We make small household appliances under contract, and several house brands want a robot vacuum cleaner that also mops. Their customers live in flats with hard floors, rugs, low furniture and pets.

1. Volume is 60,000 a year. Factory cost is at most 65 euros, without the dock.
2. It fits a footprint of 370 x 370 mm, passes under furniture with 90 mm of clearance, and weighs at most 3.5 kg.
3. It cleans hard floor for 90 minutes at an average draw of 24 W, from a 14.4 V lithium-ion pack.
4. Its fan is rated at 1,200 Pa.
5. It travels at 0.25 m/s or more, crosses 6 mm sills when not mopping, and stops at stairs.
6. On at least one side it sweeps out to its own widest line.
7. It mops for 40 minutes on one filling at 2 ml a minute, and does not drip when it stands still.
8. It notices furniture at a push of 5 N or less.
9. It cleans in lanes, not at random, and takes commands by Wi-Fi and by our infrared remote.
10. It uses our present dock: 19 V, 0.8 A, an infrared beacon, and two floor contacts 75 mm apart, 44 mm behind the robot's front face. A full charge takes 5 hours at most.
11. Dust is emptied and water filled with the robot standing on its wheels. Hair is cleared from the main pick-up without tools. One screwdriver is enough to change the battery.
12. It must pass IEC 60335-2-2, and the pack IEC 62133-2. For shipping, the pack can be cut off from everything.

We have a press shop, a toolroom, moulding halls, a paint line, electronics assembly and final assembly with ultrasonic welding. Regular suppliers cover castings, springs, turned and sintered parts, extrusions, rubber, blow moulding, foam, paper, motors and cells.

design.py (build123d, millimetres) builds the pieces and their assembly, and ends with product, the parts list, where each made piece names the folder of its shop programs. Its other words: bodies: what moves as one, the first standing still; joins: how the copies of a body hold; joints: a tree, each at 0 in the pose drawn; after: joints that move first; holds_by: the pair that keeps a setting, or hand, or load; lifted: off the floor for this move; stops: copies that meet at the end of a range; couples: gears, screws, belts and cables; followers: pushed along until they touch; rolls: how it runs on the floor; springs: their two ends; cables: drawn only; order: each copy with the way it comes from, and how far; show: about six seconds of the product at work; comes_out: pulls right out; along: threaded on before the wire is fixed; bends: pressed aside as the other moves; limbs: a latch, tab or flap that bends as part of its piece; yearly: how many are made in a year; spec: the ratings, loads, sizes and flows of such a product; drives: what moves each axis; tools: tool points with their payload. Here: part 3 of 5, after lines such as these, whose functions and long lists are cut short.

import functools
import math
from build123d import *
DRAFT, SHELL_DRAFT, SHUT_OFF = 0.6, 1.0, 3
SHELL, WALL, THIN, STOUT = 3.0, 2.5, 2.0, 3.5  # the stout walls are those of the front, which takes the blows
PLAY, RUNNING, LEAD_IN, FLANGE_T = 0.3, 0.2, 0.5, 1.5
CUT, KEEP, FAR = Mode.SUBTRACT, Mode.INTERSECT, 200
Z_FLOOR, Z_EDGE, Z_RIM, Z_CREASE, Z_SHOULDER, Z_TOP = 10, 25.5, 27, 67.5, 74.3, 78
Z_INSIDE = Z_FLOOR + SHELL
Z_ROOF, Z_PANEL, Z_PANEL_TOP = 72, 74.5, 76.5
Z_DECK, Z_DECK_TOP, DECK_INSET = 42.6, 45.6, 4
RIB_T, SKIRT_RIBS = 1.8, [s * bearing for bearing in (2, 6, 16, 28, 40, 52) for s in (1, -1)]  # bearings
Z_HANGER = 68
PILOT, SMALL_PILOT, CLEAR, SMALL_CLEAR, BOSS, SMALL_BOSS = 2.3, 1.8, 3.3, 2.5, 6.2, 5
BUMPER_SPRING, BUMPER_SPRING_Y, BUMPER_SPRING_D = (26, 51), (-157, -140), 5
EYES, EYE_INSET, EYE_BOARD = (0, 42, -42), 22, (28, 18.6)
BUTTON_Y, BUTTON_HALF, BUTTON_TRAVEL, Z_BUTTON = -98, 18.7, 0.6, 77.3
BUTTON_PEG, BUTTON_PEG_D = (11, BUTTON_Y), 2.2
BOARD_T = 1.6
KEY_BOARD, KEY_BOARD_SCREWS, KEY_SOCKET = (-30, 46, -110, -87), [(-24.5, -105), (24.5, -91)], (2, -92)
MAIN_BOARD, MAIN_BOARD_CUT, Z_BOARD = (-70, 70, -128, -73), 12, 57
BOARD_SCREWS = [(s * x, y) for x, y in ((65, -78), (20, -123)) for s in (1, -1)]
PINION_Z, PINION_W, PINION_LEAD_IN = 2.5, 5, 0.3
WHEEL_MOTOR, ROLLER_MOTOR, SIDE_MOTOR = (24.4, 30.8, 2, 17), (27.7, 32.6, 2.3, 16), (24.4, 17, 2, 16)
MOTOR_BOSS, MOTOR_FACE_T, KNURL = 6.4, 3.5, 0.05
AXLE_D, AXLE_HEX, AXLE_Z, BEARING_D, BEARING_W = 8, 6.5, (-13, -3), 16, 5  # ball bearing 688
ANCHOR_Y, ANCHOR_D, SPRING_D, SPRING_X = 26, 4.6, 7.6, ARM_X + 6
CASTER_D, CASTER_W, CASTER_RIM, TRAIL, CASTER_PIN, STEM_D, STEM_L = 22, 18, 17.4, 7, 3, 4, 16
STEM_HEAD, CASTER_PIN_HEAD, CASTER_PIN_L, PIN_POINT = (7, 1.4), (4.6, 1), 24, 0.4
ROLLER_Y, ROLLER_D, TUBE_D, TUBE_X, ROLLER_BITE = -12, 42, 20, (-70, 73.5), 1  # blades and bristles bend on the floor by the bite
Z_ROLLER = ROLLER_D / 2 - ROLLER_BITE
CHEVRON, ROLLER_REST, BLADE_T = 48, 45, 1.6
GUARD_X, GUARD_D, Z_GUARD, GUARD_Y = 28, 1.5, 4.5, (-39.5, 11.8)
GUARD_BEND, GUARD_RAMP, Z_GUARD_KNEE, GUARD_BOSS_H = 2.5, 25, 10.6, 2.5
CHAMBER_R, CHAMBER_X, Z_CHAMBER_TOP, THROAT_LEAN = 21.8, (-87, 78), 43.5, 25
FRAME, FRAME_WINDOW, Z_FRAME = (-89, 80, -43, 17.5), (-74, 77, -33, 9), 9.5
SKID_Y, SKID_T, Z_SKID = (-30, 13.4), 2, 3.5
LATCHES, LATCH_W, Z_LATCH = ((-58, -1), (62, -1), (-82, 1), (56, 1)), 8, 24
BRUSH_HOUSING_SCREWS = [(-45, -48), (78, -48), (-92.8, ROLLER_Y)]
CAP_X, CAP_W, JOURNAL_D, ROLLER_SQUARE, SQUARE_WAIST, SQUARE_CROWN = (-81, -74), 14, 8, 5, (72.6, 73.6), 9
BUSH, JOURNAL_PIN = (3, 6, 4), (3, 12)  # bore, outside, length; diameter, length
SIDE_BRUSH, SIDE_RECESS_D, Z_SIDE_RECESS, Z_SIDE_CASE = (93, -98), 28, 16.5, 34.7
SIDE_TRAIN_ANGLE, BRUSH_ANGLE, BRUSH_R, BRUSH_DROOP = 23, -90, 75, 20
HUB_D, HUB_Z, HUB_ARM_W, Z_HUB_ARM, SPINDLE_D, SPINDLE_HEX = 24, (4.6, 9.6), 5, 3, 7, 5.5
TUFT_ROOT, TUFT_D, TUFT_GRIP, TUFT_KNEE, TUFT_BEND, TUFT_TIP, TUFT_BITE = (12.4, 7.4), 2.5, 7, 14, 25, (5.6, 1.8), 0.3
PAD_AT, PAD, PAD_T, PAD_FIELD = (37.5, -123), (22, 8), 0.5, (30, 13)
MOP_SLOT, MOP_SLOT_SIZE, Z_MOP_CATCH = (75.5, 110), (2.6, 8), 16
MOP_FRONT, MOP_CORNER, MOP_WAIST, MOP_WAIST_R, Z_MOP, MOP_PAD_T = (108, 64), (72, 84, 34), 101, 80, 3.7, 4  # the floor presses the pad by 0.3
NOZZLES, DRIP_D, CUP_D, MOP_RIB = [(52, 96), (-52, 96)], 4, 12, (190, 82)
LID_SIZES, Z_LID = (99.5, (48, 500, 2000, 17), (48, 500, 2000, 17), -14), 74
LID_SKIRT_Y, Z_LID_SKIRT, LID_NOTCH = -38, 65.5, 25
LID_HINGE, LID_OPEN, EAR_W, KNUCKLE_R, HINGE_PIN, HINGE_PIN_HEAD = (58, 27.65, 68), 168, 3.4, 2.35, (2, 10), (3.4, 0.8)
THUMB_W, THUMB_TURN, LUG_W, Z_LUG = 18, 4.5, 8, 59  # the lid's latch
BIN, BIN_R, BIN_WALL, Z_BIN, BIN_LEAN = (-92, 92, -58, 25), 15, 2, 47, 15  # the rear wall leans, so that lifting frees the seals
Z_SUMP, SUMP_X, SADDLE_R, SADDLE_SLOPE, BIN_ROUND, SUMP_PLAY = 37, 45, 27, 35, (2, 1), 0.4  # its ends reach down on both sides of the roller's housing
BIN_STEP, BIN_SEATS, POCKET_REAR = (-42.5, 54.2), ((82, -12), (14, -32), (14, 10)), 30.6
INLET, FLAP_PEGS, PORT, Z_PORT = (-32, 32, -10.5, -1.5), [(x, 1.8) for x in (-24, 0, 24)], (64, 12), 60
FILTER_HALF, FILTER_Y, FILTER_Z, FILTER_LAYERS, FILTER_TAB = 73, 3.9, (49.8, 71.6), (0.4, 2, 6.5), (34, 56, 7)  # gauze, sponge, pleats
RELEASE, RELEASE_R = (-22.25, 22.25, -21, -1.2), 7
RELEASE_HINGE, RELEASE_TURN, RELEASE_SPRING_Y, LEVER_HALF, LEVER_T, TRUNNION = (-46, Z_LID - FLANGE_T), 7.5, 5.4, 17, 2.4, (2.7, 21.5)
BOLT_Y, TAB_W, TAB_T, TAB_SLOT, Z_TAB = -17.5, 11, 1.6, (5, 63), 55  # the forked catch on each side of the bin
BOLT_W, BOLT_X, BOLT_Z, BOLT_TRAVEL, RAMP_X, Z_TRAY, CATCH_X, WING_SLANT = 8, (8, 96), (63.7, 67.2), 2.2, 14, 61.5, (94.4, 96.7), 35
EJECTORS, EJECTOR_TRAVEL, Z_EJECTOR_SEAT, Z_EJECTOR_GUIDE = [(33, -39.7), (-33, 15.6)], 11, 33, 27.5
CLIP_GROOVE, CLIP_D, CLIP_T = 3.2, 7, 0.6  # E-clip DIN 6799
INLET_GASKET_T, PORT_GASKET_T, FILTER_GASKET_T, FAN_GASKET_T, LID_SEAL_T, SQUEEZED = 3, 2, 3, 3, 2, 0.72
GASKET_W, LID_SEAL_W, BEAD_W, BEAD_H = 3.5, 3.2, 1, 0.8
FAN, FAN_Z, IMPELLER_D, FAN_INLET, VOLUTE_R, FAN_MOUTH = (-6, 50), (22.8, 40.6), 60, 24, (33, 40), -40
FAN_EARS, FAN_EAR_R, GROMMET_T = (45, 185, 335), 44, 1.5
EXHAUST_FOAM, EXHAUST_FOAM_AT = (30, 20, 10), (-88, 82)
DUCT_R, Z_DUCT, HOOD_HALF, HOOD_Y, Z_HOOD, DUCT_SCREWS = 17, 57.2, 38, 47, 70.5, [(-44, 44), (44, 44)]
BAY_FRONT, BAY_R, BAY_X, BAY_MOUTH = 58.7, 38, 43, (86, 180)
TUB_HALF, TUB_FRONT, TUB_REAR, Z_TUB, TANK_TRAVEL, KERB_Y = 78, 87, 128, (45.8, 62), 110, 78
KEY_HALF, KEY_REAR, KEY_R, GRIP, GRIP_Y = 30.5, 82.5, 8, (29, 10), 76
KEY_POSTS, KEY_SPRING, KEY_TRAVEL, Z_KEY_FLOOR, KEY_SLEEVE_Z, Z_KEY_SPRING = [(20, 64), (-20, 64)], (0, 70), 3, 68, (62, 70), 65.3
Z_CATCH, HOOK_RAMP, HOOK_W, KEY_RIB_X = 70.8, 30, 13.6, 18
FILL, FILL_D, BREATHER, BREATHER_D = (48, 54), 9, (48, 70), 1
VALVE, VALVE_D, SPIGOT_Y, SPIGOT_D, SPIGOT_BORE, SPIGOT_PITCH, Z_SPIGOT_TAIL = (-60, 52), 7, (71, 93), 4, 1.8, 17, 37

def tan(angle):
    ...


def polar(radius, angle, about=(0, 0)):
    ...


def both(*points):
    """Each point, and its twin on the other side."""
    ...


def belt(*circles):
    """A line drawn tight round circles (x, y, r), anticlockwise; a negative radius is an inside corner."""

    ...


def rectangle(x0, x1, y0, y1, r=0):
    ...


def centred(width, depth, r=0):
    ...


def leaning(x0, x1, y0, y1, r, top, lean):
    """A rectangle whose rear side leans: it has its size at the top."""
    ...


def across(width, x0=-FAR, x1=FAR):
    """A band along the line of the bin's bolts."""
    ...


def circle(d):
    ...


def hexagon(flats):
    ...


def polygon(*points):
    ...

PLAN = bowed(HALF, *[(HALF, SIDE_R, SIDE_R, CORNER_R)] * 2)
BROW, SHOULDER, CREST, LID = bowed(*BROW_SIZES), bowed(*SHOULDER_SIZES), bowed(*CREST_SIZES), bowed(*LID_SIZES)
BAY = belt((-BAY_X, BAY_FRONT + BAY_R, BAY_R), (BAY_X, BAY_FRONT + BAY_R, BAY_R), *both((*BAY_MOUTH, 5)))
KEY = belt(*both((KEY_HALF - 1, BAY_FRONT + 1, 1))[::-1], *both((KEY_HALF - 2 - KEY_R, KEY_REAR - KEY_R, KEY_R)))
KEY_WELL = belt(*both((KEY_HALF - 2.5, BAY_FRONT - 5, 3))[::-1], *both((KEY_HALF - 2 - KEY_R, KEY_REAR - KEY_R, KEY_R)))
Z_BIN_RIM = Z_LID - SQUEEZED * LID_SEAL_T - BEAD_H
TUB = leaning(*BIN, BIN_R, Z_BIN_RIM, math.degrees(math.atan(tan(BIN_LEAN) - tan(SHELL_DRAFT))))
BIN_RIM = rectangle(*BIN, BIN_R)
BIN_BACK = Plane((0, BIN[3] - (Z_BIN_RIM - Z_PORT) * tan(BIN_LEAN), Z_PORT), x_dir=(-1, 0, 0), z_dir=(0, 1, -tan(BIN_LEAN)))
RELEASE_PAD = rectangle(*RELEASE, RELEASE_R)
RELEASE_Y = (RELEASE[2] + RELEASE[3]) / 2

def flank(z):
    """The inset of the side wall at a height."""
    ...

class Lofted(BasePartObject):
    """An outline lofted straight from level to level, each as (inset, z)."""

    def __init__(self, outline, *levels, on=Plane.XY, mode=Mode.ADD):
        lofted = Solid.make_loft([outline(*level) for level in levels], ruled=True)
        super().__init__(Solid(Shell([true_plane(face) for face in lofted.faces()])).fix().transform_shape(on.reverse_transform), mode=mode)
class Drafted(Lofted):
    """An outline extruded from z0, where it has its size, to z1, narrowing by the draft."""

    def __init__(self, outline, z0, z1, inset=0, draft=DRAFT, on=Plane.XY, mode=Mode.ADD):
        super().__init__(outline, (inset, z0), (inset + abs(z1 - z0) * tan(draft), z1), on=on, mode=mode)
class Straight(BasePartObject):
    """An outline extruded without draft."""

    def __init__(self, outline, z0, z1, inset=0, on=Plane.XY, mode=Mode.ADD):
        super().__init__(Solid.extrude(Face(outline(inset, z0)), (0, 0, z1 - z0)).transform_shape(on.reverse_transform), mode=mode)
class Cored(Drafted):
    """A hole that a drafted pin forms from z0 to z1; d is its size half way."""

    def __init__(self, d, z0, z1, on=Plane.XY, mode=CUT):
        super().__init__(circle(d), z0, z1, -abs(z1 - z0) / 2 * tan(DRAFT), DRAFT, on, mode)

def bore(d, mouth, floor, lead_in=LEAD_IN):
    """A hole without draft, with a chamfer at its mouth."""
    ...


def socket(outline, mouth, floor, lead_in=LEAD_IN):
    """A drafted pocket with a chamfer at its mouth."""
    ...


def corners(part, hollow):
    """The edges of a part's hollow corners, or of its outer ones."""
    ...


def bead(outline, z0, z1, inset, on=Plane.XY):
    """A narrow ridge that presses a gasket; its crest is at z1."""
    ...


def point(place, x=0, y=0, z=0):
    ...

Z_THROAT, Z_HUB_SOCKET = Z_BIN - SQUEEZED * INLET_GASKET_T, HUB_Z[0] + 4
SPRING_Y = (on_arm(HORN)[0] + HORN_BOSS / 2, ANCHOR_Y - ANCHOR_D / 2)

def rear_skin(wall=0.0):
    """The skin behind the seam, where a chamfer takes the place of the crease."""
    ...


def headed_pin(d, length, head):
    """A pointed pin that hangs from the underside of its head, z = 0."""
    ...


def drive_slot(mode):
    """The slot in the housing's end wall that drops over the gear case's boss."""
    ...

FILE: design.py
def make_brush_housing():
    (x0, x1), r = CHAMBER_X, CHAMBER_R
    throat, z_rim = leaning(*INLET, 0, Z_THROAT, -THROAT_LEAN), Z_THROAT - BEAD_H - PLAY

    def trough(wall, mode):
        with BuildPart() as shape:
            with Locations((0, ROLLER_Y, Z_ROLLER)):
                Straight(circle(2 * (r + wall)), x0 - wall - 1, x1 + wall + 1, on=Plane.YZ)
            Drafted(rectangle(-FAR, FAR, ROLLER_Y - r - wall + 0.01, ROLLER_Y + r + wall - 0.01), Z_ROLLER, Z_INSIDE, draft=DRAFT if wall else -DRAFT)
            Lofted(rectangle(x0 - wall, x1 + wall, -FAR, FAR), (0.1 if wall else -0.1, Z_INSIDE), (0, Z_ROLLER), (0.3, Z_DECK_TOP), mode=KEEP)
            Straight(centred(2 * FAR, 2 * FAR), 0, Z_INSIDE, mode=CUT)
        add(shape.part, mode=mode)

    with BuildPart() as housing:
        trough(THIN, Mode.ADD)
        Straight(centred(2 * FAR, 2 * FAR), Z_CHAMBER_TOP, Z_TOP, mode=CUT)
        Drafted(throat, z_rim, Z_ROLLER + 8, inset=-WALL, draft=-DRAFT)
        add(bead(rectangle(*INLET), z_rim - 0.5, Z_THROAT, -1.2 - BEAD_W))
        trough(0, CUT)
        Drafted(throat, Z_THROAT, Z_ROLLER + 8, draft=-DRAFT, mode=CUT)
        with BuildPart():  # the partition that holds the roller's cap
            Drafted(rectangle(CAP_X[0] + 1, CAP_X[0] + 3.2, -FAR, FAR), Z_DECK, Z_INSIDE)
            trough(THIN / 2, KEEP)
            Drafted(rectangle(-FAR, FAR, ROLLER_Y - CAP_W / 2 - 0.3, ROLLER_Y + CAP_W / 2 + 0.3), Z_INSIDE, Z_ROLLER + CAP_W / 2 + 0.1, mode=CUT)
        drive_slot(CUT)
        for x, y in BRUSH_HOUSING_SCREWS:
            foot = rectangle(x - 3.6, x + 3.6 * (x < 0) + 1.5 * (x > 0), y - 3.6, ROLLER_Y - r - 0.6, 1) if y < ROLLER_Y else rectangle(x - 3.2, x0 - 0.6, y - 4, y + 4, 1)
            Straight(foot, Z_ROLLER, Z_ROLLER + WALL)
            with Locations((x, y)):
                Straight(circle(6.4), Z_ROLLER, Z_ROLLER + WALL)
                Straight(circle(CLEAR), Z_ROLLER, Z_ROLLER + WALL, mode=CUT)
    return housing.part


LIP_Y, Z_LIP, FRAME_HOOK_W = FRAME[3] - 2.6, 0, LATCH_W - 2


def snap_hook(at, way, root, z):
    """A hook from the side. It is ramped both ways, and catches over an edge at the height z."""
    arm = [(0, root), (0.11, z - 0.02), (0.9, z + 0.65), (0.9, z + 1.1), (-0.4, z + 3.3), (-1.25, z + 3.3), (-1.45, root)]
    return polygon(*[(at + way * out, up) for out, up in arm])


def make_roller_frame():
    with BuildPart() as frame:
        Lofted(rectangle(*FRAME, 4), (0.7, Z_FRAME), (0.04, Z_FRAME + 1), (0, Z_INSIDE))
        Lofted(rectangle(*FRAME_WINDOW, 2), (-0.8, Z_FRAME), (0, Z_INSIDE), mode=CUT)
        Drafted(rectangle(FRAME_WINDOW[0], FRAME_WINDOW[1], LIP_Y, LIP_Y + 1.8), Z_FRAME, Z_FRAME - 4)
        for x in (FRAME_WINDOW[0] - 1 - SKID_T, FRAME[1] - 0.7 - SKID_T):  # a wedge at each end hems the air in, rides over sills, and is the grip that pulls the frame off
            with BuildPart():
                Straight(polygon((SKID_Y[0], Z_FRAME), (SKID_Y[1] - 3, Z_SKID), (SKID_Y[1] - 0.2, Z_SKID), (SKID_Y[1], Z_FRAME), (SKID_Y[1], Z_INSIDE), (SKID_Y[0], Z_INSIDE)), -FAR, FAR, on=Plane.YZ)
                Drafted(rectangle(x, x + SKID_T, -FAR, FAR), Z_INSIDE, 0, mode=KEEP)
        with Locations(*both((GUARD_X, GUARD_Y[0]))):  # each guard leaves the frame as a ramp, and rides over sills
            Straight(circle(GUARD_D + 3), Z_INSIDE, Z_INSIDE + GUARD_BOSS_H)
            Straight(polygon((-0.9, Z_FRAME), (6, Z_FRAME), (0.9, Z_GUARD_KNEE + 1.7), (-0.9, Z_GUARD_KNEE + 1.7)), -0.9, 0.9, on=Plane.YZ, mode=CUT)
        with Locations(*both(*[(GUARD_X, y) for y in GUARD_Y])):
            Straight(circle(GUARD_D + 0.06), Z_FRAME, Z_INSIDE + GUARD_BOSS_H, mode=CUT)
        Drafted(rectangle(CAP_X[0] - 2.5, CAP_X[0] - 0.1, ROLLER_Y - 5, ROLLER_Y + 5), Z_INSIDE, Z_ROLLER + 3)
        for x, way in LATCHES:  # a pull of 12 N on a wedge takes one end of the frame off
            with BuildPart():
                Straight(snap_hook(FRAME[3 if way > 0 else 2], way, Z_INSIDE, Z_LATCH), x - LATCH_W, x + LATCH_W, on=Plane.YZ)
                Drafted(rectangle(x - FRAME_HOOK_W / 2, x + FRAME_HOOK_W / 2, -FAR, FAR), Z_INSIDE, Z_DECK, draft=SHUT_OFF, mode=KEEP)
    return frame.part


LIP = (FRAME_WINDOW[1] - FRAME_WINDOW[0], Z_FRAME - Z_LIP, 1)


def make_floor_lip():
    with BuildPart() as lip:
        Straight(centred(*LIP[:2], 0.6), 0, LIP[2])
    return lip.part


GUARD_PATH = [(GUARD_Y[0], Z_INSIDE + GUARD_BOSS_H), (GUARD_Y[0], Z_GUARD_KNEE), (GUARD_Y[0] + (Z_GUARD_KNEE - Z_GUARD) / tan(GUARD_RAMP), Z_GUARD), (GUARD_Y[1], Z_GUARD), (GUARD_Y[1], Z_INSIDE)]


def make_guard_wire():
    with BuildPart() as wire:
        with BuildLine(Plane.YZ) as path:
            FilletPolyline(*GUARD_PATH, radius=GUARD_BEND)
        with BuildSketch(Plane.XY.offset(GUARD_PATH[0][1])):
            with Locations((0, GUARD_Y[0])):
                Circle(GUARD_D / 2)
        sweep(path=path.wire())
    return wire.part


def make_roller_tube():
    with BuildPart() as tube:
        with BuildSketch(Plane.XY.offset(TUBE_X[0])):
            Circle(TUBE_D / 2)
            Circle(TUBE_D / 2 - THIN, mode=CUT)
        extrude(amount=TUBE_X[1] - TUBE_X[0])
    return tube.part


def chevron(thick, ends, turn):
    """A blade that stands on the tube and twists both ways from the middle, slit for the guard wires."""
    with BuildPart() as blade:
        for end in ends:
            section = Rot(0, 0, turn - CHEVRON / 2) * Face(rectangle(TUBE_D / 2 - 1, ROLLER_D / 2 - 0.05, -thick / 2, thick / 2)(0, 0))
            add(Solid.extrude_linear_with_rotation(section, (0, 0, 0), (0, 0, end), CHEVRON * end / ends[1]))
        for x in (GUARD_X, -GUARD_X):
            with BuildPart(mode=CUT):
                Straight(circle(ROLLER_D + 2), x - 1.6, x + 1.6)
                Straight(circle(2 * (Z_ROLLER - Z_GUARD) - GUARD_D - 1.4), x - 2, x + 2, mode=CUT)
    return blade.part


COLLARS = (TUBE_X[0] + 1.5, TUBE_X[1] - 1.5)


def make_roller_blades():
    with BuildPart() as blades:
        for turn in (0, 180):
            add(chevron(BLADE_T, COLLARS, turn))
        for z in COLLARS:
            Straight(circle(TUBE_D + 3), z - 1.5, z + 1.5)
        Straight(circle(TUBE_D), -FAR, FAR, mode=CUT)
    return blades.part


def make_bristle_row():
    with BuildPart() as row:
        add(chevron(2.4, (COLLARS[0] + 2, COLLARS[1] - 2), 90))
        Straight(circle(TUBE_D + 0.06), -FAR, FAR, mode=CUT)
    return row.part


PLUG_T, PLUG_L, FELT_T = 1.5, 6, 2


def make_drive_plug():
    """Its socket flares from the waist that drives it."""
    end, (near, far) = TUBE_X[1], SQUARE_WAIST
    flare = (end + PLUG_T - LEAD_IN - far) * tan(SQUARE_CROWN)
    with BuildPart() as plug:
        Straight(circle(TUBE_D + 3), end, end + PLUG_T)
        Drafted(circle(TUBE_D - 2 * THIN - 0.05), end, end - PLUG_L)
        Drafted(circle(TUBE_D - 2 * THIN - 3), end - PLUG_L, end, mode=CUT)
        Drafted(circle(ROLLER_SQUARE + 5), end, end - PLUG_L)
        Lofted(centred(ROLLER_SQUARE + 0.16, ROLLER_SQUARE + 0.16), (-flare - LEAD_IN, end + PLUG_T), (-flare, end + PLUG_T - LEAD_IN), (0, far), (0.05, end - PLUG_L + 1.5), mode=CUT)
    return plug.part


CAP_FLOOR = CAP_X[0] + 1.6
Z_IDLE_FACE, Z_IDLE_JOURNAL = CAP_FLOOR + BUSH[2] + RUNNING, CAP_FLOOR + RUNNING


def make_idle_plug():
    end = TUBE_X[0]
    with BuildPart() as plug:
        Straight(circle(TUBE_D + 3), end, end - PLUG_T)
        Lofted(circle(TUBE_D - 2 * THIN), (0.025, end), (0.055, end + 3), (0.12, end + PLUG_L - LEAD_IN), (0.55, end + PLUG_L))
        Drafted(circle(JOURNAL_D), end - PLUG_T, Z_IDLE_FACE)
        Drafted(circle(TUBE_D - 2 * THIN - 3.6), end + PLUG_L, end + 0.4, mode=CUT)
        Drafted(circle(JOURNAL_D - 1), end, end + PLUG_L - 1.5)
        bore(JOURNAL_PIN[0] - 0.09, Z_IDLE_FACE, Z_IDLE_JOURNAL + JOURNAL_PIN[1], PLAY)
    return plug.part


def make_roller_cap():
    with BuildPart() as cap:
        Drafted(centred(CAP_W, CAP_W, 2), CAP_X[1], CAP_X[0])
        Drafted(centred(CAP_W, CAP_W, 2), CAP_X[1], CAP_FLOOR, inset=1.4, mode=CUT)
        Drafted(circle(BUSH[1] + 2.8), CAP_FLOOR, CAP_FLOOR + BUSH[2])
        bore(BUSH[1] - 0.09, CAP_FLOOR + BUSH[2], CAP_FLOOR, PLAY)
    return cap.part


FELT = (TUBE_D, JOURNAL_D)


def make_felt_washer():
    with BuildPart() as washer:
        Straight(circle(FELT[0]), 0, FELT_T)
        Straight(circle(FELT[1]), 0, FELT_T, mode=CUT)
    return washer.part


# ======== Side brush


TUFTS = [Rot(0, 0, 120 * k) * Pos(TUFT_ROOT[0], 0, TUFT_ROOT[1]) * Rot(0, 90 + BRUSH_DROOP, 0) for k in range(3)]
GLUE_ROOM, DRILL_POINT = 0.5, 0.3


def hub_moulding():
    """The hub is a cone, and the ends of its arms lean: a sill lifts it."""
    (low, high), (mouth_x, _, mouth_z) = HUB_Z, point(TUFTS[0], z=TUFT_GRIP)
    end = lambda z: (mouth_x + (z - mouth_z) * tan(BRUSH_DROOP), z)
    with BuildPart() as arm:
        Straight(polygon((6, high), (6, low + 1), end(Z_HUB_ARM), end(high)), -HUB_ARM_W, HUB_ARM_W, on=Plane.XZ)
        Drafted(centred(FAR, HUB_ARM_W), high, 0, mode=KEEP)
    with BuildPart() as hub:
        Lofted(circle(HUB_D), (3.5, low), (0, high), (0.1, Z_SIDE_RECESS - 4))
        with PolarLocations(0, 3):
            add(arm.part)
        Drafted(circle(HUB_D - 4.4), Z_SIDE_RECESS - 4, low + 2.6, draft=12, mode=CUT)
        Drafted(circle(SPINDLE_HEX + 4), low + 2, Z_HUB_SOCKET + 5.5)
        socket(hexagon(SPINDLE_HEX - 0.12), Z_HUB_SOCKET + 5.5, Z_HUB_SOCKET - 0.1)
        Straight(circle(4.8), low, low + THIN, mode=CUT)
        Straight(circle(SMALL_CLEAR), low, Z_HUB_SOCKET, mode=CUT)
    return hub.part


def make_brush_hub():
    with BuildPart() as hub:
        add(hub_moulding())
        with Locations(*TUFTS):
            Lofted(circle(TUFT_D), (0, TUFT_GRIP + 1), (0, -GLUE_ROOM), (TUFT_D / 2 - 0.05, -GLUE_ROOM - DRILL_POINT * (TUFT_D - 0.1)), mode=CUT)
    return hub.part


def make_bristle_tuft():
    """Straight as bought, and drawn as the floor bends it: its outer half lies flat, fans out and presses on the floor."""
    bundle, (width, height) = circle(TUFT_D - 0.1), TUFT_TIP
    bend = Axis((-TUFT_BEND, 0, TUFT_KNEE), (0, -1, 0))
    tip = TUFTS[0].inverse() * Pos(BRUSH_R, 0, height / 2 - TUFT_BITE) * Rot(0, 90, 0)
    with BuildPart() as tuft:
        Straight(bundle, 0, TUFT_KNEE)
        revolve(Face(bundle(0, TUFT_KNEE)), bend, BRUSH_DROOP)
        add(Solid.make_loft([bundle(0, TUFT_KNEE).rotate(bend, BRUSH_DROOP), tip * Wire([Edge.make_ellipse(height / 2, width / 2)])]))
    return tuft.part


# ======== Mop


MOP_HOOK_X, MOP_HOOK_W = MOP_SLOT[0] + MOP_SLOT_SIZE[0] / 2 - 0.16, MOP_SLOT_SIZE[1] - 0.4


def mop_outline(x, y):
    """Its rear edge curves in, and leaves the skid bar free."""
    left, right = both(MOP_CORNER)
    return belt(*both((x, y + 6, 6))[::-1], left, (0, MOP_WAIST + MOP_WAIST_R, -MOP_WAIST_R), right)


def mop_tray(wall):
    """The plate's outside, with a ramp in front; with a wall, the room inside it."""
    y = MOP_FRONT[1] + 1 + 1.4 * wall
    with BuildPart() as tray:
        Drafted(mop_outline(*MOP_FRONT), Z_FLOOR, Z_MOP + wall, inset=wall, draft=SHELL_DRAFT)
        Straight(polygon((y - 3, Z_FLOOR + 3), (0, Z_FLOOR + 3), (0, 0), (y + Z_FLOOR, 0)), -FAR, FAR, on=Plane.YZ, mode=CUT)
    return tray.part


def hook_width(mode):
    """The width of the hooks and of their windows. It tapers, for there the halves of the mould shut on each other."""
    with Locations((0, MOP_SLOT[1])):
        Lofted(centred(2 * FAR, MOP_HOOK_W), *[((z - Z_FLOOR) * tan(SHUT_OFF), z) for z in (0, Z_RIM)], mode=mode)

def hook_windows(x):
    """The window under the barb of each hook, from x outward."""
    with BuildPart() as windows:
        for s in (1, -1):
            with BuildPart():
                Drafted(rectangle(0, s * (MOP_HOOK_X + 1), 0, FAR), Z_MOP_CATCH + 0.65, 0, draft=-SHUT_OFF)
                Straight(rectangle(s * x, s * FAR, 0, FAR), 0, Z_RIM, mode=KEEP)
        hook_width(KEEP)
    return windows.part


def make_mop_plate():
    """A shallow tray. A cup under each nozzle leads the water through to the pad, and a pull takes the plate off its two hooks."""
    floor = Z_MOP + THIN
    with BuildPart() as plate:
        add(mop_tray(0))
        add(mop_tray(THIN), mode=CUT)
        with Locations((0, MOP_RIB[1])):
            Drafted(centred(MOP_RIB[0], 1.4), floor, Z_FLOOR)
        with Locations(*NOZZLES):
            Drafted(circle(CUP_D), floor, Z_FLOOR - 0.5)
            Drafted(circle(CUP_D - 2.6), Z_FLOOR, floor, mode=CUT)
            Straight(circle(DRIP_D), Z_MOP, floor, mode=CUT)
        add(hook_windows(MOP_HOOK_X), mode=CUT)
        for s in (1, -1):
            with BuildPart():
                Straight(snap_hook(s * MOP_HOOK_X, s, floor, Z_MOP_CATCH), 0, -FAR, on=Plane.XZ)
                hook_width(KEEP)
    return plate.part


def make_mop_pad():
    """Washable microfibre felt, which spreads the water over its width."""
    with BuildPart() as pad:
        Straight(mop_outline(MOP_FRONT[0] - 4, MOP_FRONT[1] + 7.5), 0, MOP_PAD_T, inset=PLAY)
    return pad.part


# ======== Bin, with its latch and filter


CHANNEL_W, Z_CHANNEL, TRAY_WALL = BOLT_W + 0.7, BOLT_Z[0] - 0.05, 1.9
Z_BIN_FLOOR, TRAY_END = Z_BIN + BIN_WALL, BIN[1] - 0.2
# The filter's pieces lie flat: x across, y up, z from its face toward the fan. It leans with the draft of its guides.
FILTER_SIZE, Z_FILTER, GRID_T, GUIDE_DRAFT = (2 * FILTER_HALF, FILTER_Z[1] - FILTER_Z[0]), sum(FILTER_Z) / 2, 1.5, 0.5
MEDIA = (FILTER_SIZE[0] - 2.6, FILTER_SIZE[1] - 2.6)
BACK_WALL_T = BIN_WALL * math.cos(math.radians(BIN_LEAN))
FILTER_DEPTH = BIN[3] - (Z_BIN_RIM - Z_FILTER) * tan(BIN_LEAN) - BIN_WALL * (1 + SQUEEZED * FILTER_GASKET_T / BACK_WALL_T) - FILTER_Y
FILTER_RIM = Plane((0, 0, FILTER_DEPTH), x_dir=(1, 0, 0), z_dir=(0, -tan(BIN_LEAN + GUIDE_DRAFT), 1))
PORT_OUTLINE = rectangle(-PORT[0] / 2, PORT[0] / 2, Z_PORT - PORT[1] / 2, Z_PORT + PORT[1] / 2, 2)


def seal_line(gap, mode):
    """All that lies above the lid's seal, and a gap more. The seal runs under the lid, and dips round the wings of the latch tray."""
    top, low, foot = Z_LID - gap, Z_CHANNEL - TRAY_WALL - gap, CHANNEL_W / 2 + TRAY_WALL + gap * tan((90 - WING_SLANT) / 2)
    half = [(foot, low), (foot + (top - low) * tan(WING_SLANT), top), (FAR, top), (FAR, FAR)]
    Straight(polygon(*[(BOLT_Y + s * y, z) for s in (1, -1) for y, z in half[::s]]), -2 * FAR, 2 * FAR, on=Plane.YZ, mode=mode)


def hinge_holes(d, x0, x1, mode):
    with Locations((0, *LID_HINGE[1:])):
        Straight(circle(d), x0, x1, on=Plane.YZ, mode=mode)


def bin_hull(wall=0.0, radius=0):
    """The tub's outside; with a wall, the room inside it. It steps over the battery and straddles the roller, and its floor is raised over the throat and the roller's drive."""
    (step_y, step_z), floor = BIN_STEP, Z_BIN + wall
    half = lambda z: (SADDLE_R + wall) / math.sin(math.radians(SADDLE_SLOPE)) - (z - Z_ROLLER) / tan(SADDLE_SLOPE)
    with BuildPart() as hull:
        Drafted(TUB, Z_BIN_RIM, Z_SUMP + wall, inset=wall, draft=SHELL_DRAFT)
        Drafted(rectangle(-FAR, FAR, -FAR, step_y + wall), step_z + wall, 0, draft=-SHELL_DRAFT, mode=CUT)
        Straight(polygon(*[(ROLLER_Y + s * half(z), z) for s in (1, -1) for z in (Z_ROLLER, floor)[::s]]), -FAR, FAR, on=Plane.YZ, mode=CUT)
        for raised in (centred(2 * (SUMP_X + wall), 2 * FAR), rectangle(0, FAR, ROLLER_Y, FAR)):
            Drafted(raised, floor, Z_ROLLER, draft=-SHELL_DRAFT, mode=CUT)
        for hollow in (True, False) if radius else ():
            fillet([edge for edge in corners(hull.part, hollow) if edge.center().Z < Z_BIN_RIM - 1], radius)
    return hull.part


def make_bin_tub():
    top, (hinge_x, hinge_y, hinge_z) = Z_BIN_RIM, LID_HINGE
    guide_y = FILTER_Y + (Z_FILTER - Z_BIN_FLOOR) * tan(GUIDE_DRAFT)
    with BuildPart() as tub:
        add(bin_hull(0, BIN_ROUND[0]))
        with Locations(*both(*[(hinge_x + s * (EAR_W / 2 + RUNNING + 1.5), 0) for s in (1, -1)])):  # brackets for the lid's hinge
            Drafted(rectangle(-1.5, 1.5, BIN[3] - 6, hinge_y + KNUCKLE_R), top, hinge_z - KNUCKLE_R)
        add(bin_hull(BIN_WALL, BIN_ROUND[1]), mode=CUT)
        hinge_holes(HINGE_PIN[0] - 0.09, -FAR, FAR, CUT)
        with BuildPart():  # the guides that hold the filter against its gasket
            for s in (1, -1):
                Drafted(rectangle(s * (FILTER_HALF - WALL), s * (FILTER_HALF + WALL), guide_y - WALL, FAR), Z_SUMP, top - 0.5, draft=GUIDE_DRAFT)
            add(bin_hull(BIN_WALL / 2), mode=KEEP)
            Lofted(rectangle(-FILTER_HALF - RUNNING, FILTER_HALF + RUNNING, guide_y, FAR), *[((Z_BIN_FLOOR - z) * tan(GUIDE_DRAFT), z) for z in (Z_SUMP, top)], mode=CUT)
        for s in (1, -1):
            Straight(rectangle(s * (SUMP_X - 7), s * (SUMP_X - 5), guide_y + 1, guide_y + 9), Z_BIN_FLOOR, FILTER_Z[0])
        seal_line(Z_LID - top, CUT)
        with BuildPart():  # the bead for the lid's seal
            add(bead(BIN_RIM, Z_CHANNEL - 5, top + BEAD_H, 0.75))
            seal_line(Z_LID - top + 0.2, KEEP)
            seal_line(Z_LID - top - BEAD_H, CUT)
        with BuildPart():  # and the bead round the air port
            add(bead(PORT_OUTLINE, 0, -BIN[3] - 1, -1.4 - BEAD_W, on=Plane.XZ))
            Straight(centred(FAR, FAR), -0.5, BEAD_H, on=BIN_BACK, mode=KEEP)
        Drafted(PORT_OUTLINE, -BIN[3], -FILTER_Y, on=Plane.XZ, mode=CUT)
        Straight(rectangle(*INLET, 2), Z_BIN, Z_BIN_FLOOR, mode=CUT)
        with Locations(*FLAP_PEGS):
            Straight(circle(2.9), Z_BIN_FLOOR, Z_BIN_FLOOR + 2.4)
        lug = [(BIN[2] + 1, Z_LUG), (BIN[2] - 1.1, Z_LUG), (BIN[2] - 1.1, Z_LUG + 0.8), (BIN[2] + 1, Z_LUG + 4.6)]
        Straight(polygon(*lug), -LUG_W / 2, LUG_W / 2, on=Plane.YZ)
    return tub.part


# The thumb latch from the side: its inner face down to the lip, and its outer face back up
THUMB_LATCH = [(BIN[2] - y, z) for y, z in ((0.2, Z_LID), (0.38, Z_LUG - 2), (2.7, Z_LUG - 4.8), (3.8, Z_LUG - 3.9), (1.8, Z_LUG - 1.4), (1.8, Z_LID))]
Z_BOLT, Z_RELEASE = sum(BOLT_Z) / 2, Z_PANEL_TOP - THIN
RELEASE_SEAT, BASIN_PLAY = (0, RELEASE_Y + RELEASE_SPRING_Y), 1.9
RELEASE_TRAVEL = polar(BOLT_Y - RELEASE_HINGE[0], RELEASE_TURN)[1]
LEVER_ROOM = rectangle(-LEVER_HALF - PLAY, LEVER_HALF + PLAY, RELEASE_HINGE[0] - 2.6, RELEASE_Y)


def latch_window(mode):
    Straight(rectangle(-LUG_W / 2 - PLAY, LUG_W / 2 + PLAY, Z_LUG - 0.05, Z_LUG + 4), -BIN[2] - 0.5, -BIN[2] + 5, on=Plane.XZ, mode=mode)


def make_bin_lid():
    hinge_x, hinge_y, hinge_z = LID_HINGE
    with BuildPart() as lid:
        Lofted(LID, (0, Z_LID), (0, Z_PANEL_TOP - 0.5), (0.5, Z_PANEL_TOP))
        with BuildPart():  # the skirt round the front corners
            Drafted(LID, Z_LID, Z_LID_SKIRT)
            Drafted(LID, Z_LID_SKIRT, Z_LID, inset=1.7, mode=CUT)
            Drafted(rectangle(-FAR, FAR, LID_SKIRT_Y, FAR), Z_LID, Z_LID_SKIRT, draft=-DRAFT, mode=CUT)
            Drafted(rectangle(-LID_NOTCH, LID_NOTCH, -FAR, 0), Z_LID, Z_LID_SKIRT, draft=-DRAFT, mode=CUT)
        with BuildPart():  # the rim that finds the latch tray, the ribs over the bolts, and those that hold the filter down
            Straight(RELEASE_PAD, Z_LID, Z_LID - 1.2, inset=-BASIN_PLAY - TRAY_WALL - 1.4)
            Straight(RELEASE_PAD, Z_LID, Z_LID - 1.2, inset=-BASIN_PLAY - TRAY_WALL - 0.1, mode=CUT)
            Straight(rectangle(-FAR, FAR, -FAR, BOLT_Y + CHANNEL_W / 2), Z_LID, Z_LID - 1.2, inset=-TRAY_WALL - 0.2, mode=CUT)
        with Locations(*both((RELEASE[1] + 9, BOLT_Y), (BIN[1] - 6, BOLT_Y))):
            Drafted(centred(1.5, BOLT_W - 1), Z_LID, BOLT_Z[1] + 0.2)
        with Locations(*both((FILTER_HALF - 8, FILTER_Y + 6))):
            Straight(centred(1.5, 10), Z_LID, FILTER_Z[1] + 0.1)
        with BuildPart():  # the ears of the hinge
            with Locations((0, hinge_y)):
                Straight(belt((0, hinge_z, KNUCKLE_R - 0.07), (0, Z_LID, KNUCKLE_R)), -FAR, FAR, on=Plane.YZ)
            with BuildPart(mode=KEEP):
                with Locations(*both((hinge_x, 0))):
                    Drafted(centred(EAR_W, FAR), Z_LID, Z_BIN)
            hinge_holes(HINGE_PIN[0] + RUNNING, -FAR, FAR, CUT)
        with BuildPart():  # a thumb under the lip draws the latch off its lug and lifts the lid
            Straight(polygon(*THUMB_LATCH), -THUMB_W, THUMB_W, on=Plane.YZ)
            Drafted(centred(THUMB_W, FAR), Z_LID, Z_BIN, mode=KEEP)
            latch_window(CUT)
        Lofted(RELEASE_PAD, (-0.25, Z_LID), (-0.25, Z_PANEL_TOP - 0.5), (-0.7, Z_PANEL_TOP), mode=CUT)
    return lid.part


def make_hinge_pin():
    """Knurled under its head, where it is pressed into the outer bracket."""
    return headed_pin(*HINGE_PIN, HINGE_PIN_HEAD)


def make_lid_seal():
    with BuildPart() as seal:
        Straight(BIN_RIM, Z_BIN, Z_LID, inset=BIN[1] - TRAY_END)
        Straight(BIN_RIM, Z_BIN, Z_LID, inset=BIN[1] - TRAY_END + LID_SEAL_W, mode=CUT)
        seal_line(LID_SEAL_T, KEEP)
        seal_line(0, CUT)
    return seal.part


def make_latch_tray():
    """A basin for the pad, a step for its lever and a channel for each bolt. Welded under the lid, it keeps the latch out of the dust."""
    (hinge_y, hinge_z), (trunnion_d, trunnion_x) = RELEASE_HINGE, TRUNNION
    z_stop = hinge_z - (RELEASE[2] - BASIN_PLAY - hinge_y) * tan(RELEASE_TURN) - LEVER_T / 2  # the lever lands on the step's edge
    cradle = rectangle(-trunnion_x - RUNNING, trunnion_x + RUNNING, hinge_y - (trunnion_d + RUNNING) / 2, hinge_y + (trunnion_d + RUNNING) / 2)
    with BuildPart() as tray:
        for s in (1, -1):  # the wings that carry the lid's seal round the channel
            Drafted(rectangle(s * (TRAY_END - LID_SEAL_W), s * (TRAY_END + 1), -FAR / 4, FAR / 4), Z_LID, Z_TRAY)
        seal_line(0, KEEP)
        for wall, mode in ((TRAY_WALL, Mode.ADD), (0, CUT)):
            Drafted(RELEASE_PAD, Z_LID, Z_TRAY - wall, inset=-BASIN_PLAY - wall, mode=mode)
            Drafted(across(CHANNEL_W), Z_LID, Z_CHANNEL - wall, inset=-wall, mode=mode)
            Drafted(LEVER_ROOM, Z_LID, z_stop - wall, inset=-wall, mode=mode)
            Drafted(cradle, Z_LID, hinge_z - trunnion_d / 2 - 0.05 - wall, inset=-wall, mode=mode)
        Drafted(centred(2 * TRAY_END, FAR), Z_LID, Z_TRAY - 3, mode=KEEP)
        with Locations(*both(*[(RAMP_X, BOLT_Y + s * (BOLT_W / 2 - 0.9)) for s in (1, -1)])):  # rails
            Straight(rectangle(-10.4, 3, -0.8, 0.8), Z_TRAY, Z_CHANNEL)
        with Locations(RELEASE_SEAT):
            Straight(circle(3.6), Z_TRAY, Z_TRAY + 3)
    return tray.part


def ramp(z):
    """Where the pad's finger meets the bolt, at a height."""
    return RAMP_X - (z - BOLT_Z[1]) * BOLT_TRAVEL / RELEASE_TRAVEL


def make_release_pad():
    (hinge_y, flange), tip, (trunnion_d, trunnion_x) = RELEASE_HINGE, BOLT_Z[1] - 0.5, TRUNNION
    finger = [(RAMP_X + 2.4, tip), (ramp(tip), tip), (ramp(Z_RELEASE), Z_RELEASE), (RAMP_X + 2.6, Z_RELEASE)]
    with BuildPart() as pad:
        Lofted(RELEASE_PAD, (0, Z_LID), (0.04, Z_PANEL_TOP - 0.4), (0.4, Z_PANEL_TOP))
        Drafted(RELEASE_PAD, flange, Z_LID, inset=-1.2)
        Drafted(RELEASE_PAD, flange, Z_RELEASE, inset=1.5, mode=CUT)
        with Locations((0, hinge_y, flange)):  # it swings on a wide lever, so both ends go down together wherever it is pressed
            Straight(rectangle(-LEVER_HALF, LEVER_HALF, 0, RELEASE[2] + 1 - hinge_y), -LEVER_T / 2, LEVER_T / 2)
            Straight(circle(trunnion_d), -trunnion_x, trunnion_x, on=Plane.YZ)
        with BuildPart():  # the fingers that draw the bolts
            for s in (1, -1):
                Straight(polygon(*[(s * x, z) for x, z in finger]), -BOLT_Y - 3, -BOLT_Y + 3, on=Plane.XZ)
            Drafted(across(1.6), Z_RELEASE, tip, mode=KEEP)
        with Locations(RELEASE_SEAT):
            Straight(circle(3.6), Z_RELEASE, Z_RELEASE - 3)
            Cored(1.6, Z_RELEASE - 3, Z_RELEASE)
    return pad.part


def make_bin_bolt():
    """Its end hangs down the bin's side as a forked wedge, so that the bin latches when it is pushed home."""
    (tail, tip), (low, high), back = BOLT_X, BOLT_Z, BOLT_X[1] - TAB_T
    with BuildPart() as bolt:
        Straight(polygon((back, high), (back, low), (back + 0.1, Z_TAB), (back + 0.5, Z_TAB), (back + 1.1, Z_TAB + 0.9), (tip, low), (tip - 0.04, high)), -TAB_W, TAB_W, on=Plane.XZ)
        Lofted(centred(2 * FAR, TAB_W), (0.1, Z_TAB), (0, low), (0.04, high), mode=KEEP)
        Drafted(centred(2 * FAR, TAB_SLOT[0]), Z_TAB, TAB_SLOT[1], mode=CUT)
        Drafted(rectangle(tail, back + 0.5, -BOLT_W / 2, BOLT_W / 2), low, high)
        Straight(polygon((RAMP_X + 7, low), (ramp(low), low), (ramp(high), high), (RAMP_X + 7.1, high)), -2.2, 2.2, on=Plane.XZ, mode=CUT)
        with Locations((tail, 0, Z_BOLT)):
            Drafted(circle(3.2), 0.5, -3, draft=3, on=Plane.YZ)
    return bolt.part


Z_EJECTOR = Z_BIN - STEM_HEAD[1]
Z_CLIP = Z_EJECTOR_GUIDE - EJECTOR_TRAVEL
EJECTOR_GROOVE, EJECTOR_L = (Z_CLIP - Z_EJECTOR - CLIP_T - 0.05, Z_CLIP - Z_EJECTOR), Z_EJECTOR - Z_CLIP + 2.2


def make_ejector_pin():
    """Lifts the released bin far enough for the fingers to take its lid."""
    with BuildPart() as pin:
        add(headed_pin(STEM_D, EJECTOR_L, STEM_HEAD))
        Straight(circle(STEM_D + 1), *EJECTOR_GROOVE, mode=CUT)
        Straight(circle(CLIP_GROOVE), *EJECTOR_GROOVE)
    return pin.part


FLAP, FLAP_T = (INLET[0] - 2.5, INLET[1] + 1.3, INLET[2] - 2.5, FLAP_PEGS[0][1] + 4.6), 0.5


def make_inlet_flap():
    with BuildPart() as flap:
        Straight(rectangle(*FLAP, 2), 0, FLAP_T)
        with Locations(*FLAP_PEGS):
            Straight(circle(3), 0, FLAP_T, mode=CUT)
    return flap.part


def gasket(opening, thick):
    with BuildPart() as seal:
        Straight(rectangle(*opening, 2), 0, thick, inset=-GASKET_W)
        Straight(rectangle(*opening, 2), 0, thick, mode=CUT)
    return seal.part


def make_inlet_gasket():
    return gasket(INLET, INLET_GASKET_T)


def make_port_gasket():
    return gasket([s * size / 2 for size in (PORT[0], PORT[1] + 0.6) for s in (-1, 1)], PORT_GASKET_T)


def make_filter_gasket():
    """Stuck to the tub's rear wall; the rim of the filter's frame presses it."""
    return gasket([s * (size / 2 - GASKET_W) for size in (FILTER_SIZE[0] + 0.2, FILTER_SIZE[1] + 1.2) for s in (-1, 1)], FILTER_GASKET_T)


FAN_RING = (FAN_INLET + 14, FAN_INLET + 3)


def make_fan_gasket():
    with BuildPart() as seal:
        Straight(circle(FAN_RING[0]), 0, FAN_GASKET_T)
        Straight(circle(FAN_RING[1]), 0, FAN_GASKET_T, mode=CUT)
    return seal.part


def make_filter_frame():
    """A wedge, deeper than its pleats: the room behind them leads the air to the port. Two tabs lift it out."""
    y, (tab_x0, tab_x1, tab_l) = FILTER_SIZE[1] / 2, FILTER_TAB
    deepest = FILTER_DEPTH + y * tan(BIN_LEAN + GUIDE_DRAFT) + 0.1
    with BuildPart() as frame:
        Drafted(centred(*FILTER_SIZE, 1), deepest, 0, draft=0.5)
        Drafted(centred(*MEDIA), GRID_T, deepest, draft=-0.5, mode=CUT)
        Straight(centred(FAR, FAR), 0, deepest, on=FILTER_RIM, mode=CUT)
        with GridLocations(28.2, 1, 5, 1):
            Straight(centred(26.8, MEDIA[1] - 1.6, 1.5), 0, GRID_T, mode=CUT)
        for s in (1, -1):
            Drafted(rectangle(s * tab_x0, s * tab_x1, y - 1.9, y - 0.2), 0, -tab_l)
    return frame.part


def make_filter_gauze():
    with BuildPart() as gauze:
        Straight(centred(*MEDIA, 1), 0, FILTER_LAYERS[0])
    return gauze.part


def make_filter_sponge():
    with BuildPart() as sponge:
        Straight(centred(*MEDIA, 1), 0, FILTER_LAYERS[1])
    return sponge.part


def make_hepa_element():
    depth, pleats = FILTER_LAYERS[2], 40
    with BuildPart() as element:
        Straight(centred(*MEDIA), 0, depth)
        for way, count in ((1, pleats - 1), (-1, pleats - 2)):
            with Locations((0, 0, depth * (way > 0))):
                with GridLocations(MEDIA[0] / pleats, 1, count, 1):
                    Straight(polygon((-1.4, 0), (0, -way * (depth - 0.8)), (1.4, 0)), -MEDIA[1] / 2 + 1, MEDIA[1] / 2 - 1, on=Plane.XZ, mode=CUT)
    return element.part


# ======== Fan and duct


DUCT_GAP = BEAD_H + SQUEEZED * PORT_GASKET_T  # from the bin's rear wall to the duct's face, which leans with it
HOOD = rectangle(-HOOD_HALF, HOOD_HALF, 0, HOOD_Y, 3)
TRUNK = belt((7 - HOOD_HALF, HOOD_Y - 8, 3.5), (HOOD_HALF - 7, HOOD_Y - 8, 3.5), (*FAN, DUCT_R))


def duct_shape(wall, mode):
    with BuildPart() as shape:
        Drafted(HOOD, Z_DECK_TOP, Z_HOOD - wall, inset=wall)
        Drafted(TRUNK, Z_DECK_TOP, Z_DUCT - wall, inset=wall)
        Straight(centred(FAR, FAR), -FAR, DUCT_GAP + wall, on=BIN_BACK, mode=CUT)
    add(shape.part, mode=mode)


def make_fan_duct():
    with BuildPart() as duct:
        duct_shape(0, Mode.ADD)
        Straight(belt(*((*p, 3.2) for p in DUCT_SCREWS)), Z_DECK_TOP, Z_DECK_TOP + THIN)
        duct_shape(THIN, CUT)
        Drafted(PORT_OUTLINE, -BIN[3] + 3, -HOOD_Y + 8, on=Plane.XZ, mode=CUT)
        with Locations(*DUCT_SCREWS):
            Straight(circle(SMALL_CLEAR), Z_DECK_TOP, Z_DUCT, mode=CUT)
    return duct.part


def volute(inset, z):
    small, large = VOLUTE_R
    spiral = [(*polar(small + (large - small) * k / 6 - inset, 135 + 52.5 * k), z) for k in range(7)]
    mouth = [spiral[-1], (FAN_MOUTH - inset, large - inset, z), (FAN_MOUTH - inset, spiral[0][1] + 2.4 * inset, z), spiral[0]]
    return Wire([Edge.make_three_point_arc(*spiral[k : k + 3]) for k in (0, 2, 4)] + [Edge.make_line(a, b) for a, b in zip(mouth, mouth[1:])])


def make_fan():
    low, high = FAN_Z
    with BuildPart() as fan:
        Straight(volute, low, high)
        for angle in FAN_EARS:
            Straight(belt((*polar(28, angle), 4.8), (*polar(FAN_EAR_R, angle), 4.8)), low, low + WALL)
            with Locations(polar(FAN_EAR_R, angle)):
                Straight(circle(SMALL_BOSS + 1), low, high, mode=CUT)
        Straight(circle(34), low, low - 9)
        Straight(volute, low + 1.6, high - 1.6, inset=1.6, mode=CUT)
        Straight(circle(FAN_INLET), high - 2, high, mode=CUT)
        Straight(circle(28), low + 2, low - 5, mode=CUT)
        Straight(circle(3.06), low, low - 8.5, mode=CUT)
    return fan.part


def make_impeller():
    low, high = FAN_Z[0] + 3, FAN_Z[1] - 2.6
    with BuildPart() as impeller:
        Straight(circle(IMPELLER_D), low + 3, low + 4.2)
        Straight(circle(IMPELLER_D), high - 1, high)
        Straight(circle(FAN_INLET), high - 1, high, mode=CUT)
        with PolarLocations(0, 9):
            Straight(belt((*polar(13.5, 30), 0.5), (*polar(IMPELLER_D / 2 - 0.6, -15), 0.5)), low + 4, high - 0.5)
        Straight(circle(26), low + 3, FAN_Z[0] - 4.8)
        Straight(circle(3), low, FAN_Z[0] - 8.4)
    return impeller.part


def make_exhaust_foam():
    """A baffle that stands off the fan's mouth: it takes the noise out of the jet and does not choke it."""
    with BuildPart() as foam:
        Straight(centred(*EXHAUST_FOAM[:2], 1), 0, EXHAUST_FOAM[2])
    return foam.part


# ======== Tank and water


TUB_PLAN = rectangle(-TUB_HALF, TUB_HALF, TUB_FRONT + PLAY, TUB_REAR, 6)
TAB_Y, TANK_WALL = (104, 122), 2.4


def tongue(inset, height, mode):
    """The step that finds the top on the tub for welding."""
    Straight(TUB_PLAN, Z_TUB[1], Z_TUB[1] + height, inset=inset, mode=mode)


def tank_top_moulding():
    z_rim, floor = Z_TUB[1], Z_KEY_FLOOR
    with BuildPart() as top:
        add(rear_skin())
        add(rear_skin(SHELL), mode=CUT)
        Straight(centred(2 * FAR, 2 * FAR), 0, z_rim, mode=CUT)
        with BuildPart():  # the rim that is welded to the tub, and the key's dry well
            Drafted(TUB_PLAN, z_rim, Z_TOP, draft=-DRAFT)
            Drafted(TUB_PLAN, z_rim, Z_TOP, inset=TANK_WALL, mode=CUT)
            tongue(1.15, 1.4, CUT)
            Drafted(KEY_WELL, floor - THIN, Z_TOP, inset=-2.2, draft=-DRAFT)
            add(rear_skin(SHELL / 2), mode=KEEP)
        Drafted(BAY, Z_TOP + 1, z_rim - 5, inset=0.15, mode=KEEP)
        Drafted(KEY_WELL, Z_TOP + 1, floor, inset=-0.4, mode=CUT)
        Straight(rectangle(-8, 8, 0, BAY_FRONT + 5.5), floor - THIN, floor, mode=CUT)
        with Locations(*KEY_POSTS):
            Lofted(circle(SMALL_BOSS + 4), (0.06, KEY_SLEEVE_Z[0]), (0, floor - 1), (0.03, KEY_SLEEVE_Z[1]))
            Drafted(circle(SMALL_BOSS + 0.45), *KEY_SLEEVE_Z[::-1], mode=CUT)
        with Locations(*both((KEY_RIB_X, KEY_REAR))):  # the key's rear edge slides on two ribs, so that a thumb on the grip does not cock it
            Drafted(rectangle(-RIB_T / 2, RIB_T / 2, 0, 1), Z_PANEL, floor, draft=-DRAFT)
        with Locations(KEY_SPRING):
            Straight(circle(10.4), floor - THIN, Z_KEY_SPRING - 1.8)
            Straight(circle(6.8), floor, Z_KEY_SPRING, mode=CUT)
    return top.part


Y_BREATHER = TUB_FRONT + PLAY - (BREATHER[1] - Z_TUB[1]) * tan(DRAFT)


def make_tank_top():
    with BuildPart() as top:
        add(tank_top_moulding())
        with Locations((BREATHER[0], Y_BREATHER, BREATHER[1])):  # lets air in above the water, as the pump draws it off
            Straight(circle(BREATHER_D), 1, -TANK_WALL - 1, on=Plane.XZ, mode=CUT)
    return top.part


def tank_hole(place, d, mode, reach=1):
    with Locations((place[0], TUB_FRONT, place[1])):
        Straight(circle(d), reach, -TANK_WALL - 1, on=Plane.XZ, mode=mode)


def make_tank_tub():
    low, high = Z_TUB
    with BuildPart() as tub:
        Lofted(PLAN, (flank(high), high), (flank(low), low))
        Drafted(BAY, Z_TOP + 1, low - 1, inset=0.15, mode=KEEP)
        with BuildPart(mode=CUT):
            Lofted(PLAN, (flank(high) + 2.2, high), (flank(low) + 2.2, low))
            for s in (1, -1):
                Drafted(rectangle(s * (TUB_HALF - TANK_WALL), s * TUB_HALF, TUB_REAR - 8, FAR), high, low, mode=CUT)
        Drafted(TUB_PLAN, high, low)
        tongue(1.25, 1.2, Mode.ADD)
        Drafted(TUB_PLAN, high + 1.2, low + THIN, inset=TANK_WALL, mode=CUT)
        for s in (1, -1):
            Straight(rectangle(s * (TUB_HALF - 1), s * (TUB_HALF + 6.5), *TAB_Y, 1), high - 2.4, high - 0.2)
        tank_hole(FILL, FILL_D, CUT)
        tank_hole(VALVE, VALVE_D, CUT)
    return tub.part


Z_KEY_SEAT = 73.6
HOOK_TIP = BAY_FRONT - WALL - 1 - KEY_TRAVEL / tan(HOOK_RAMP)


def make_tank_key():
    with BuildPart() as key:
        add(rear_skin())
        add(rear_skin(SHELL), mode=CUT)
        Straight(KEY, Z_CREASE, Z_TOP + 1, inset=0.1, mode=KEEP)
        with BuildPart():  # posts, stops, spring seat and hook
            with Locations(*KEY_POSTS):
                Drafted(circle(SMALL_BOSS), KEY_SLEEVE_Z[0], Z_TOP, draft=-DRAFT)
                Drafted(centred(SMALL_BOSS + 4, 1.5), KEY_SLEEVE_Z[1] + KEY_TRAVEL, Z_TOP, draft=-DRAFT)
            with Locations(KEY_SPRING):
                Drafted(centred(8, 1.5), Z_KEY_SEAT, Z_TOP, draft=-DRAFT)
                Drafted(circle(3.8), Z_KEY_SEAT - 2, Z_TOP, draft=-DRAFT)
            Drafted(rectangle(-7, 7, BAY_FRONT + 0.6, BAY_FRONT + 2.6), Z_CATCH - 2.4, Z_TOP, draft=-DRAFT)
            add(rear_skin(SHELL / 2), mode=KEEP)
        wall, low, high = BAY_FRONT - WALL - 0.2, Z_CATCH - 2.4, Z_CATCH - 0.3
        hook = [(HOOK_TIP, low), (BAY_FRONT + 2, low), (BAY_FRONT + 2, Z_PANEL_TOP), (BAY_FRONT + 0.05, Z_PANEL_TOP), (BAY_FRONT - 0.02, high), (wall, high), (wall, Z_CATCH + 1.8), (wall - 0.8, Z_CATCH + 1.8), (HOOK_TIP, low + 1.2)]
        with BuildPart():  # its nose is tapered, and finds the notch
            Straight(polygon(*hook), -HOOK_W, HOOK_W, on=Plane.YZ)
            Drafted(belt(*[(s * (x - 1), y, 1) for s in (1, -1) for x, y in ((HOOK_W / 2 - 2.5, HOOK_TIP + 0.9), (HOOK_W / 2, wall - 1), (HOOK_W / 2, FAR))[::s]]), low, Z_TOP, mode=KEEP)
        with Locations((0, GRIP_Y)):
            Lofted(centred(*GRIP, 4.9), (0, Z_TOP - 2), (0.6, Z_TOP - 0.2), (1.8, Z_TOP + 0.5), (3.4, Z_TOP + 0.8))
        with Locations(*KEY_POSTS):
            Cored(SMALL_PILOT, KEY_SLEEVE_Z[0], Z_PANEL)
    return key.part


def make_fill_plug():
    with BuildPart() as plug:
        Straight(circle(FILL_D + 5), 0, 2)
        Lofted(circle(FILL_D + 0.5), (0, 0), (0, -TANK_WALL), (-0.3, -TANK_WALL - 0.7), (0.8, -5.5))
        Drafted(circle(FILL_D - 3), -5.5, 0, draft=2, mode=CUT)
        Straight(rectangle(0, FILL_D + 4, -2.5, 2.5, 2), 0, 1.5)
    return plug.part


def spigot_bore(y, mode):
    with Locations((0, 0, VALVE[1])):
        Drafted(circle(SPIGOT_BORE + 0.4), -y, 0.5, on=Plane.XZ, mode=mode)


def make_spigot():
    """An elbow on the deck. Its nose opens the tank's valve, and the suction hose is pushed on its tail."""
    z, reach = VALVE[1], SPIGOT_Y[1] - SPIGOT_Y[0]
    with BuildPart() as spigot:
        Straight(belt(*both((SPIGOT_PITCH / 2, 0, 3.4))[::-1]), z, z - WALL)
        Drafted(circle(SPIGOT_D + 1.6), z, z + WALL)
        Lofted(circle(SPIGOT_D + 1.6), (0, z), (0.05, z - SPIGOT_D), (1, Z_DECK), (1.15, Z_SPIGOT_TAIL))
        with Locations((0, 0, z)):
            Lofted(circle(SPIGOT_D), (0, 0), (0, 1.5 - reach), (0.4, -reach), on=Plane.XZ)
        Drafted(circle(SPIGOT_BORE - 0.2), Z_SPIGOT_TAIL, z, mode=CUT)
        spigot_bore(reach, CUT)
        with Locations(*both((SPIGOT_PITCH / 2, 0))):
            Straight(circle(SMALL_CLEAR), z, z - WALL, mode=CUT)
    return spigot.part


# ======== Contacts, boards and springs


PAD_RISE, PAD_FOLD = STOUT + 2 * PAD_T, 3.5


def charging_pad(folded):
    """A strip with a tab at each end, which is folded over inside the bottom cover; z = 0 is its face."""
    x, t = PAD[0] / 2 - PAD_T / 2, PAD_T
    z = PAD_RISE - t / 2
    end = [(x, z), (x - PAD_FOLD, z)] if folded else [(x, z + PAD_FOLD - (2 - math.pi / 2) * 1.5 * t)]
    with BuildPart() as pad:
        with BuildSketch(Plane.XZ):
            with BuildLine():
                FilletPolyline(*[(-a, b) for a, b in end[::-1]], (-x, t / 2), (x, t / 2), *end, radius=1.5 * t)
            trace(line_width=t)
        extrude(amount=PAD[1] / 2, both=True)
    return pad.part


def make_charging_pad():
    return charging_pad(True)


def main_board_outline():
    (x0, x1, y0, y1), cut = MAIN_BOARD, MAIN_BOARD_CUT
    return [(x0 + 2 * cut, y0), (x1 - 2 * cut, y0), (x1, y0 + cut), (x1, y1), (x0, y1), (x0, y0 + cut)]


def make_main_board():
    with BuildPart() as board:
        Straight(polygon(*main_board_outline()), 0, BOARD_T)
        with Locations(*BOARD_SCREWS):
            Straight(circle(SMALL_CLEAR), 0, BOARD_T, mode=CUT)
    return board.part


def make_button_board():
    with BuildPart() as board:
        Straight(rectangle(*KEY_BOARD), 0, BOARD_T)
        with Locations(*KEY_BOARD_SCREWS, *both(BUTTON_PEG)):
            Straight(circle(SMALL_CLEAR), 0, BOARD_T, mode=CUT)
    return board.part


def make_eye_board():
    with BuildPart() as board:
        Straight(centred(*EYE_BOARD), 0, BOARD_T)
    return board.part


# Springs, as (wire, outside, active coils, free length, fitted length)
SPRINGS = {
    "wheel": (1.0, SPRING_D, 48, 60.5, SPRING_Y[1] - SPRING_Y[0]),  # its hooks are open, and swivel on their bosses
    "bumper": (0.4, BUMPER_SPRING_D, 12, 20.5, BUMPER_SPRING_Y[1] - BUMPER_SPRING_Y[0]),
    "button": (0.3, 3.4, 8, 9.6, Z_BUTTON - THIN - Z_HANGER),
    "release": (0.35, 4.8, 9, 15.5, Z_RELEASE - Z_TRAY),
    "bolt": (0.4, 4.5, 13, 19.5, 2 * BOLT_X[0]),
    "ejector": (0.6, STEM_HEAD[0], 12, 31, Z_EJECTOR - Z_EJECTOR_SEAT),
    "key": (0.5, 6, 4, 11, Z_KEY_SEAT - Z_KEY_SPRING),
}


def spring(name):
    wire, outside, _, _, fitted = SPRINGS[name]
    with BuildPart() as coil:
        Straight(circle(outside), 0, fitted)
        Straight(circle(outside - 2 * wire), 0, fitted, mode=CUT)
    return coil.part


def make_wheel_spring():
    return spring("wheel")


def make_bumper_spring():
    return spring("bumper")


def make_button_spring():
    return spring("button")


def make_release_spring():
    return spring("release")


def make_bolt_spring():
    return spring("bolt")


def make_ejector_spring():
    return spring("ejector")


def make_key_spring():
    return spring("key")


# ======== Bought parts, drawn simply


def motor_can(can, length, shaft, pitch):
    """A brushed can motor behind its face, z = 0."""
    with BuildPart() as motor:
        Lofted(circle(can), (0.6, 0), (0, -0.6), (0, -length))
        Straight(circle(MOTOR_BOSS), 0, 1.5)
        Straight(circle(MOTOR_BOSS), -length, -length - 1)
        with GridLocations(can - 8, 1, 2, 1):
            Straight(centred(0.5, 2), -length, -length - 1.6)
        Straight(circle(can - 5), -MOTOR_FACE_T, -length + 3, mode=CUT)
        Straight(circle(shaft + 0.08), 2, -length - 1, mode=CUT)
        with GridLocations(1, pitch, 1, 2):
            Straight(circle(2.5), 0, -MOTOR_FACE_T, mode=CUT)
    return motor.part


def motor_rotor(can, length, shaft, tail):
    with BuildPart() as rotor:
        Straight(circle(shaft + KNURL), PINION_Z, PINION_Z + PINION_W)
        Straight(circle(shaft), PINION_Z, -length - tail)
        Straight(circle(can - 6), -3.6, -length + 3.1)
    return rotor.part


def make_wheel_motor():
    return motor_can(*WHEEL_MOTOR)


def make_wheel_rotor():
    return motor_rotor(*WHEEL_MOTOR[:3], 7)


def make_roller_motor():
    return motor_can(*ROLLER_MOTOR)


def make_roller_rotor():
    return motor_rotor(*ROLLER_MOTOR[:3], 0.5)


def make_side_motor():
    return motor_can(*SIDE_MOTOR)


def make_side_rotor():
    return motor_rotor(*SIDE_MOTOR[:3], 0.5)


Z_ENCODER = -WHEEL_MOTOR[1] - 1.6

def make_encoder_board():
    """Its two Hall sensors stand a quarter turn apart, so the magnet needs an odd number of pole pairs."""
    with BuildPart() as board:
        Straight(circle(21), Z_ENCODER, Z_ENCODER - 1.2)
        Straight(circle(4), Z_ENCODER, Z_ENCODER - 1.2, mode=CUT)
        with PolarLocations(8, 2, 45, 180):
            Straight(centred(1.6, 4), Z_ENCODER - 1.2, Z_ENCODER - 4.6)
    return board.part


def make_encoder_magnet():
    with BuildPart() as magnet:
        Straight(circle(12), Z_ENCODER - 2.2, Z_ENCODER - 5.2)
        Straight(circle(WHEEL_MOTOR[2] - 0.05), Z_ENCODER, Z_ENCODER - 6, mode=CUT)
    return magnet.part


def ring(outside, bore, width):
    with BuildPart() as part:
        Straight(circle(outside), 0, width)
        Straight(circle(bore), 0, width, mode=CUT)
    return part.part


def make_bearing_outer():
    return ring(BEARING_D, AXLE_D + 2.7, BEARING_W)
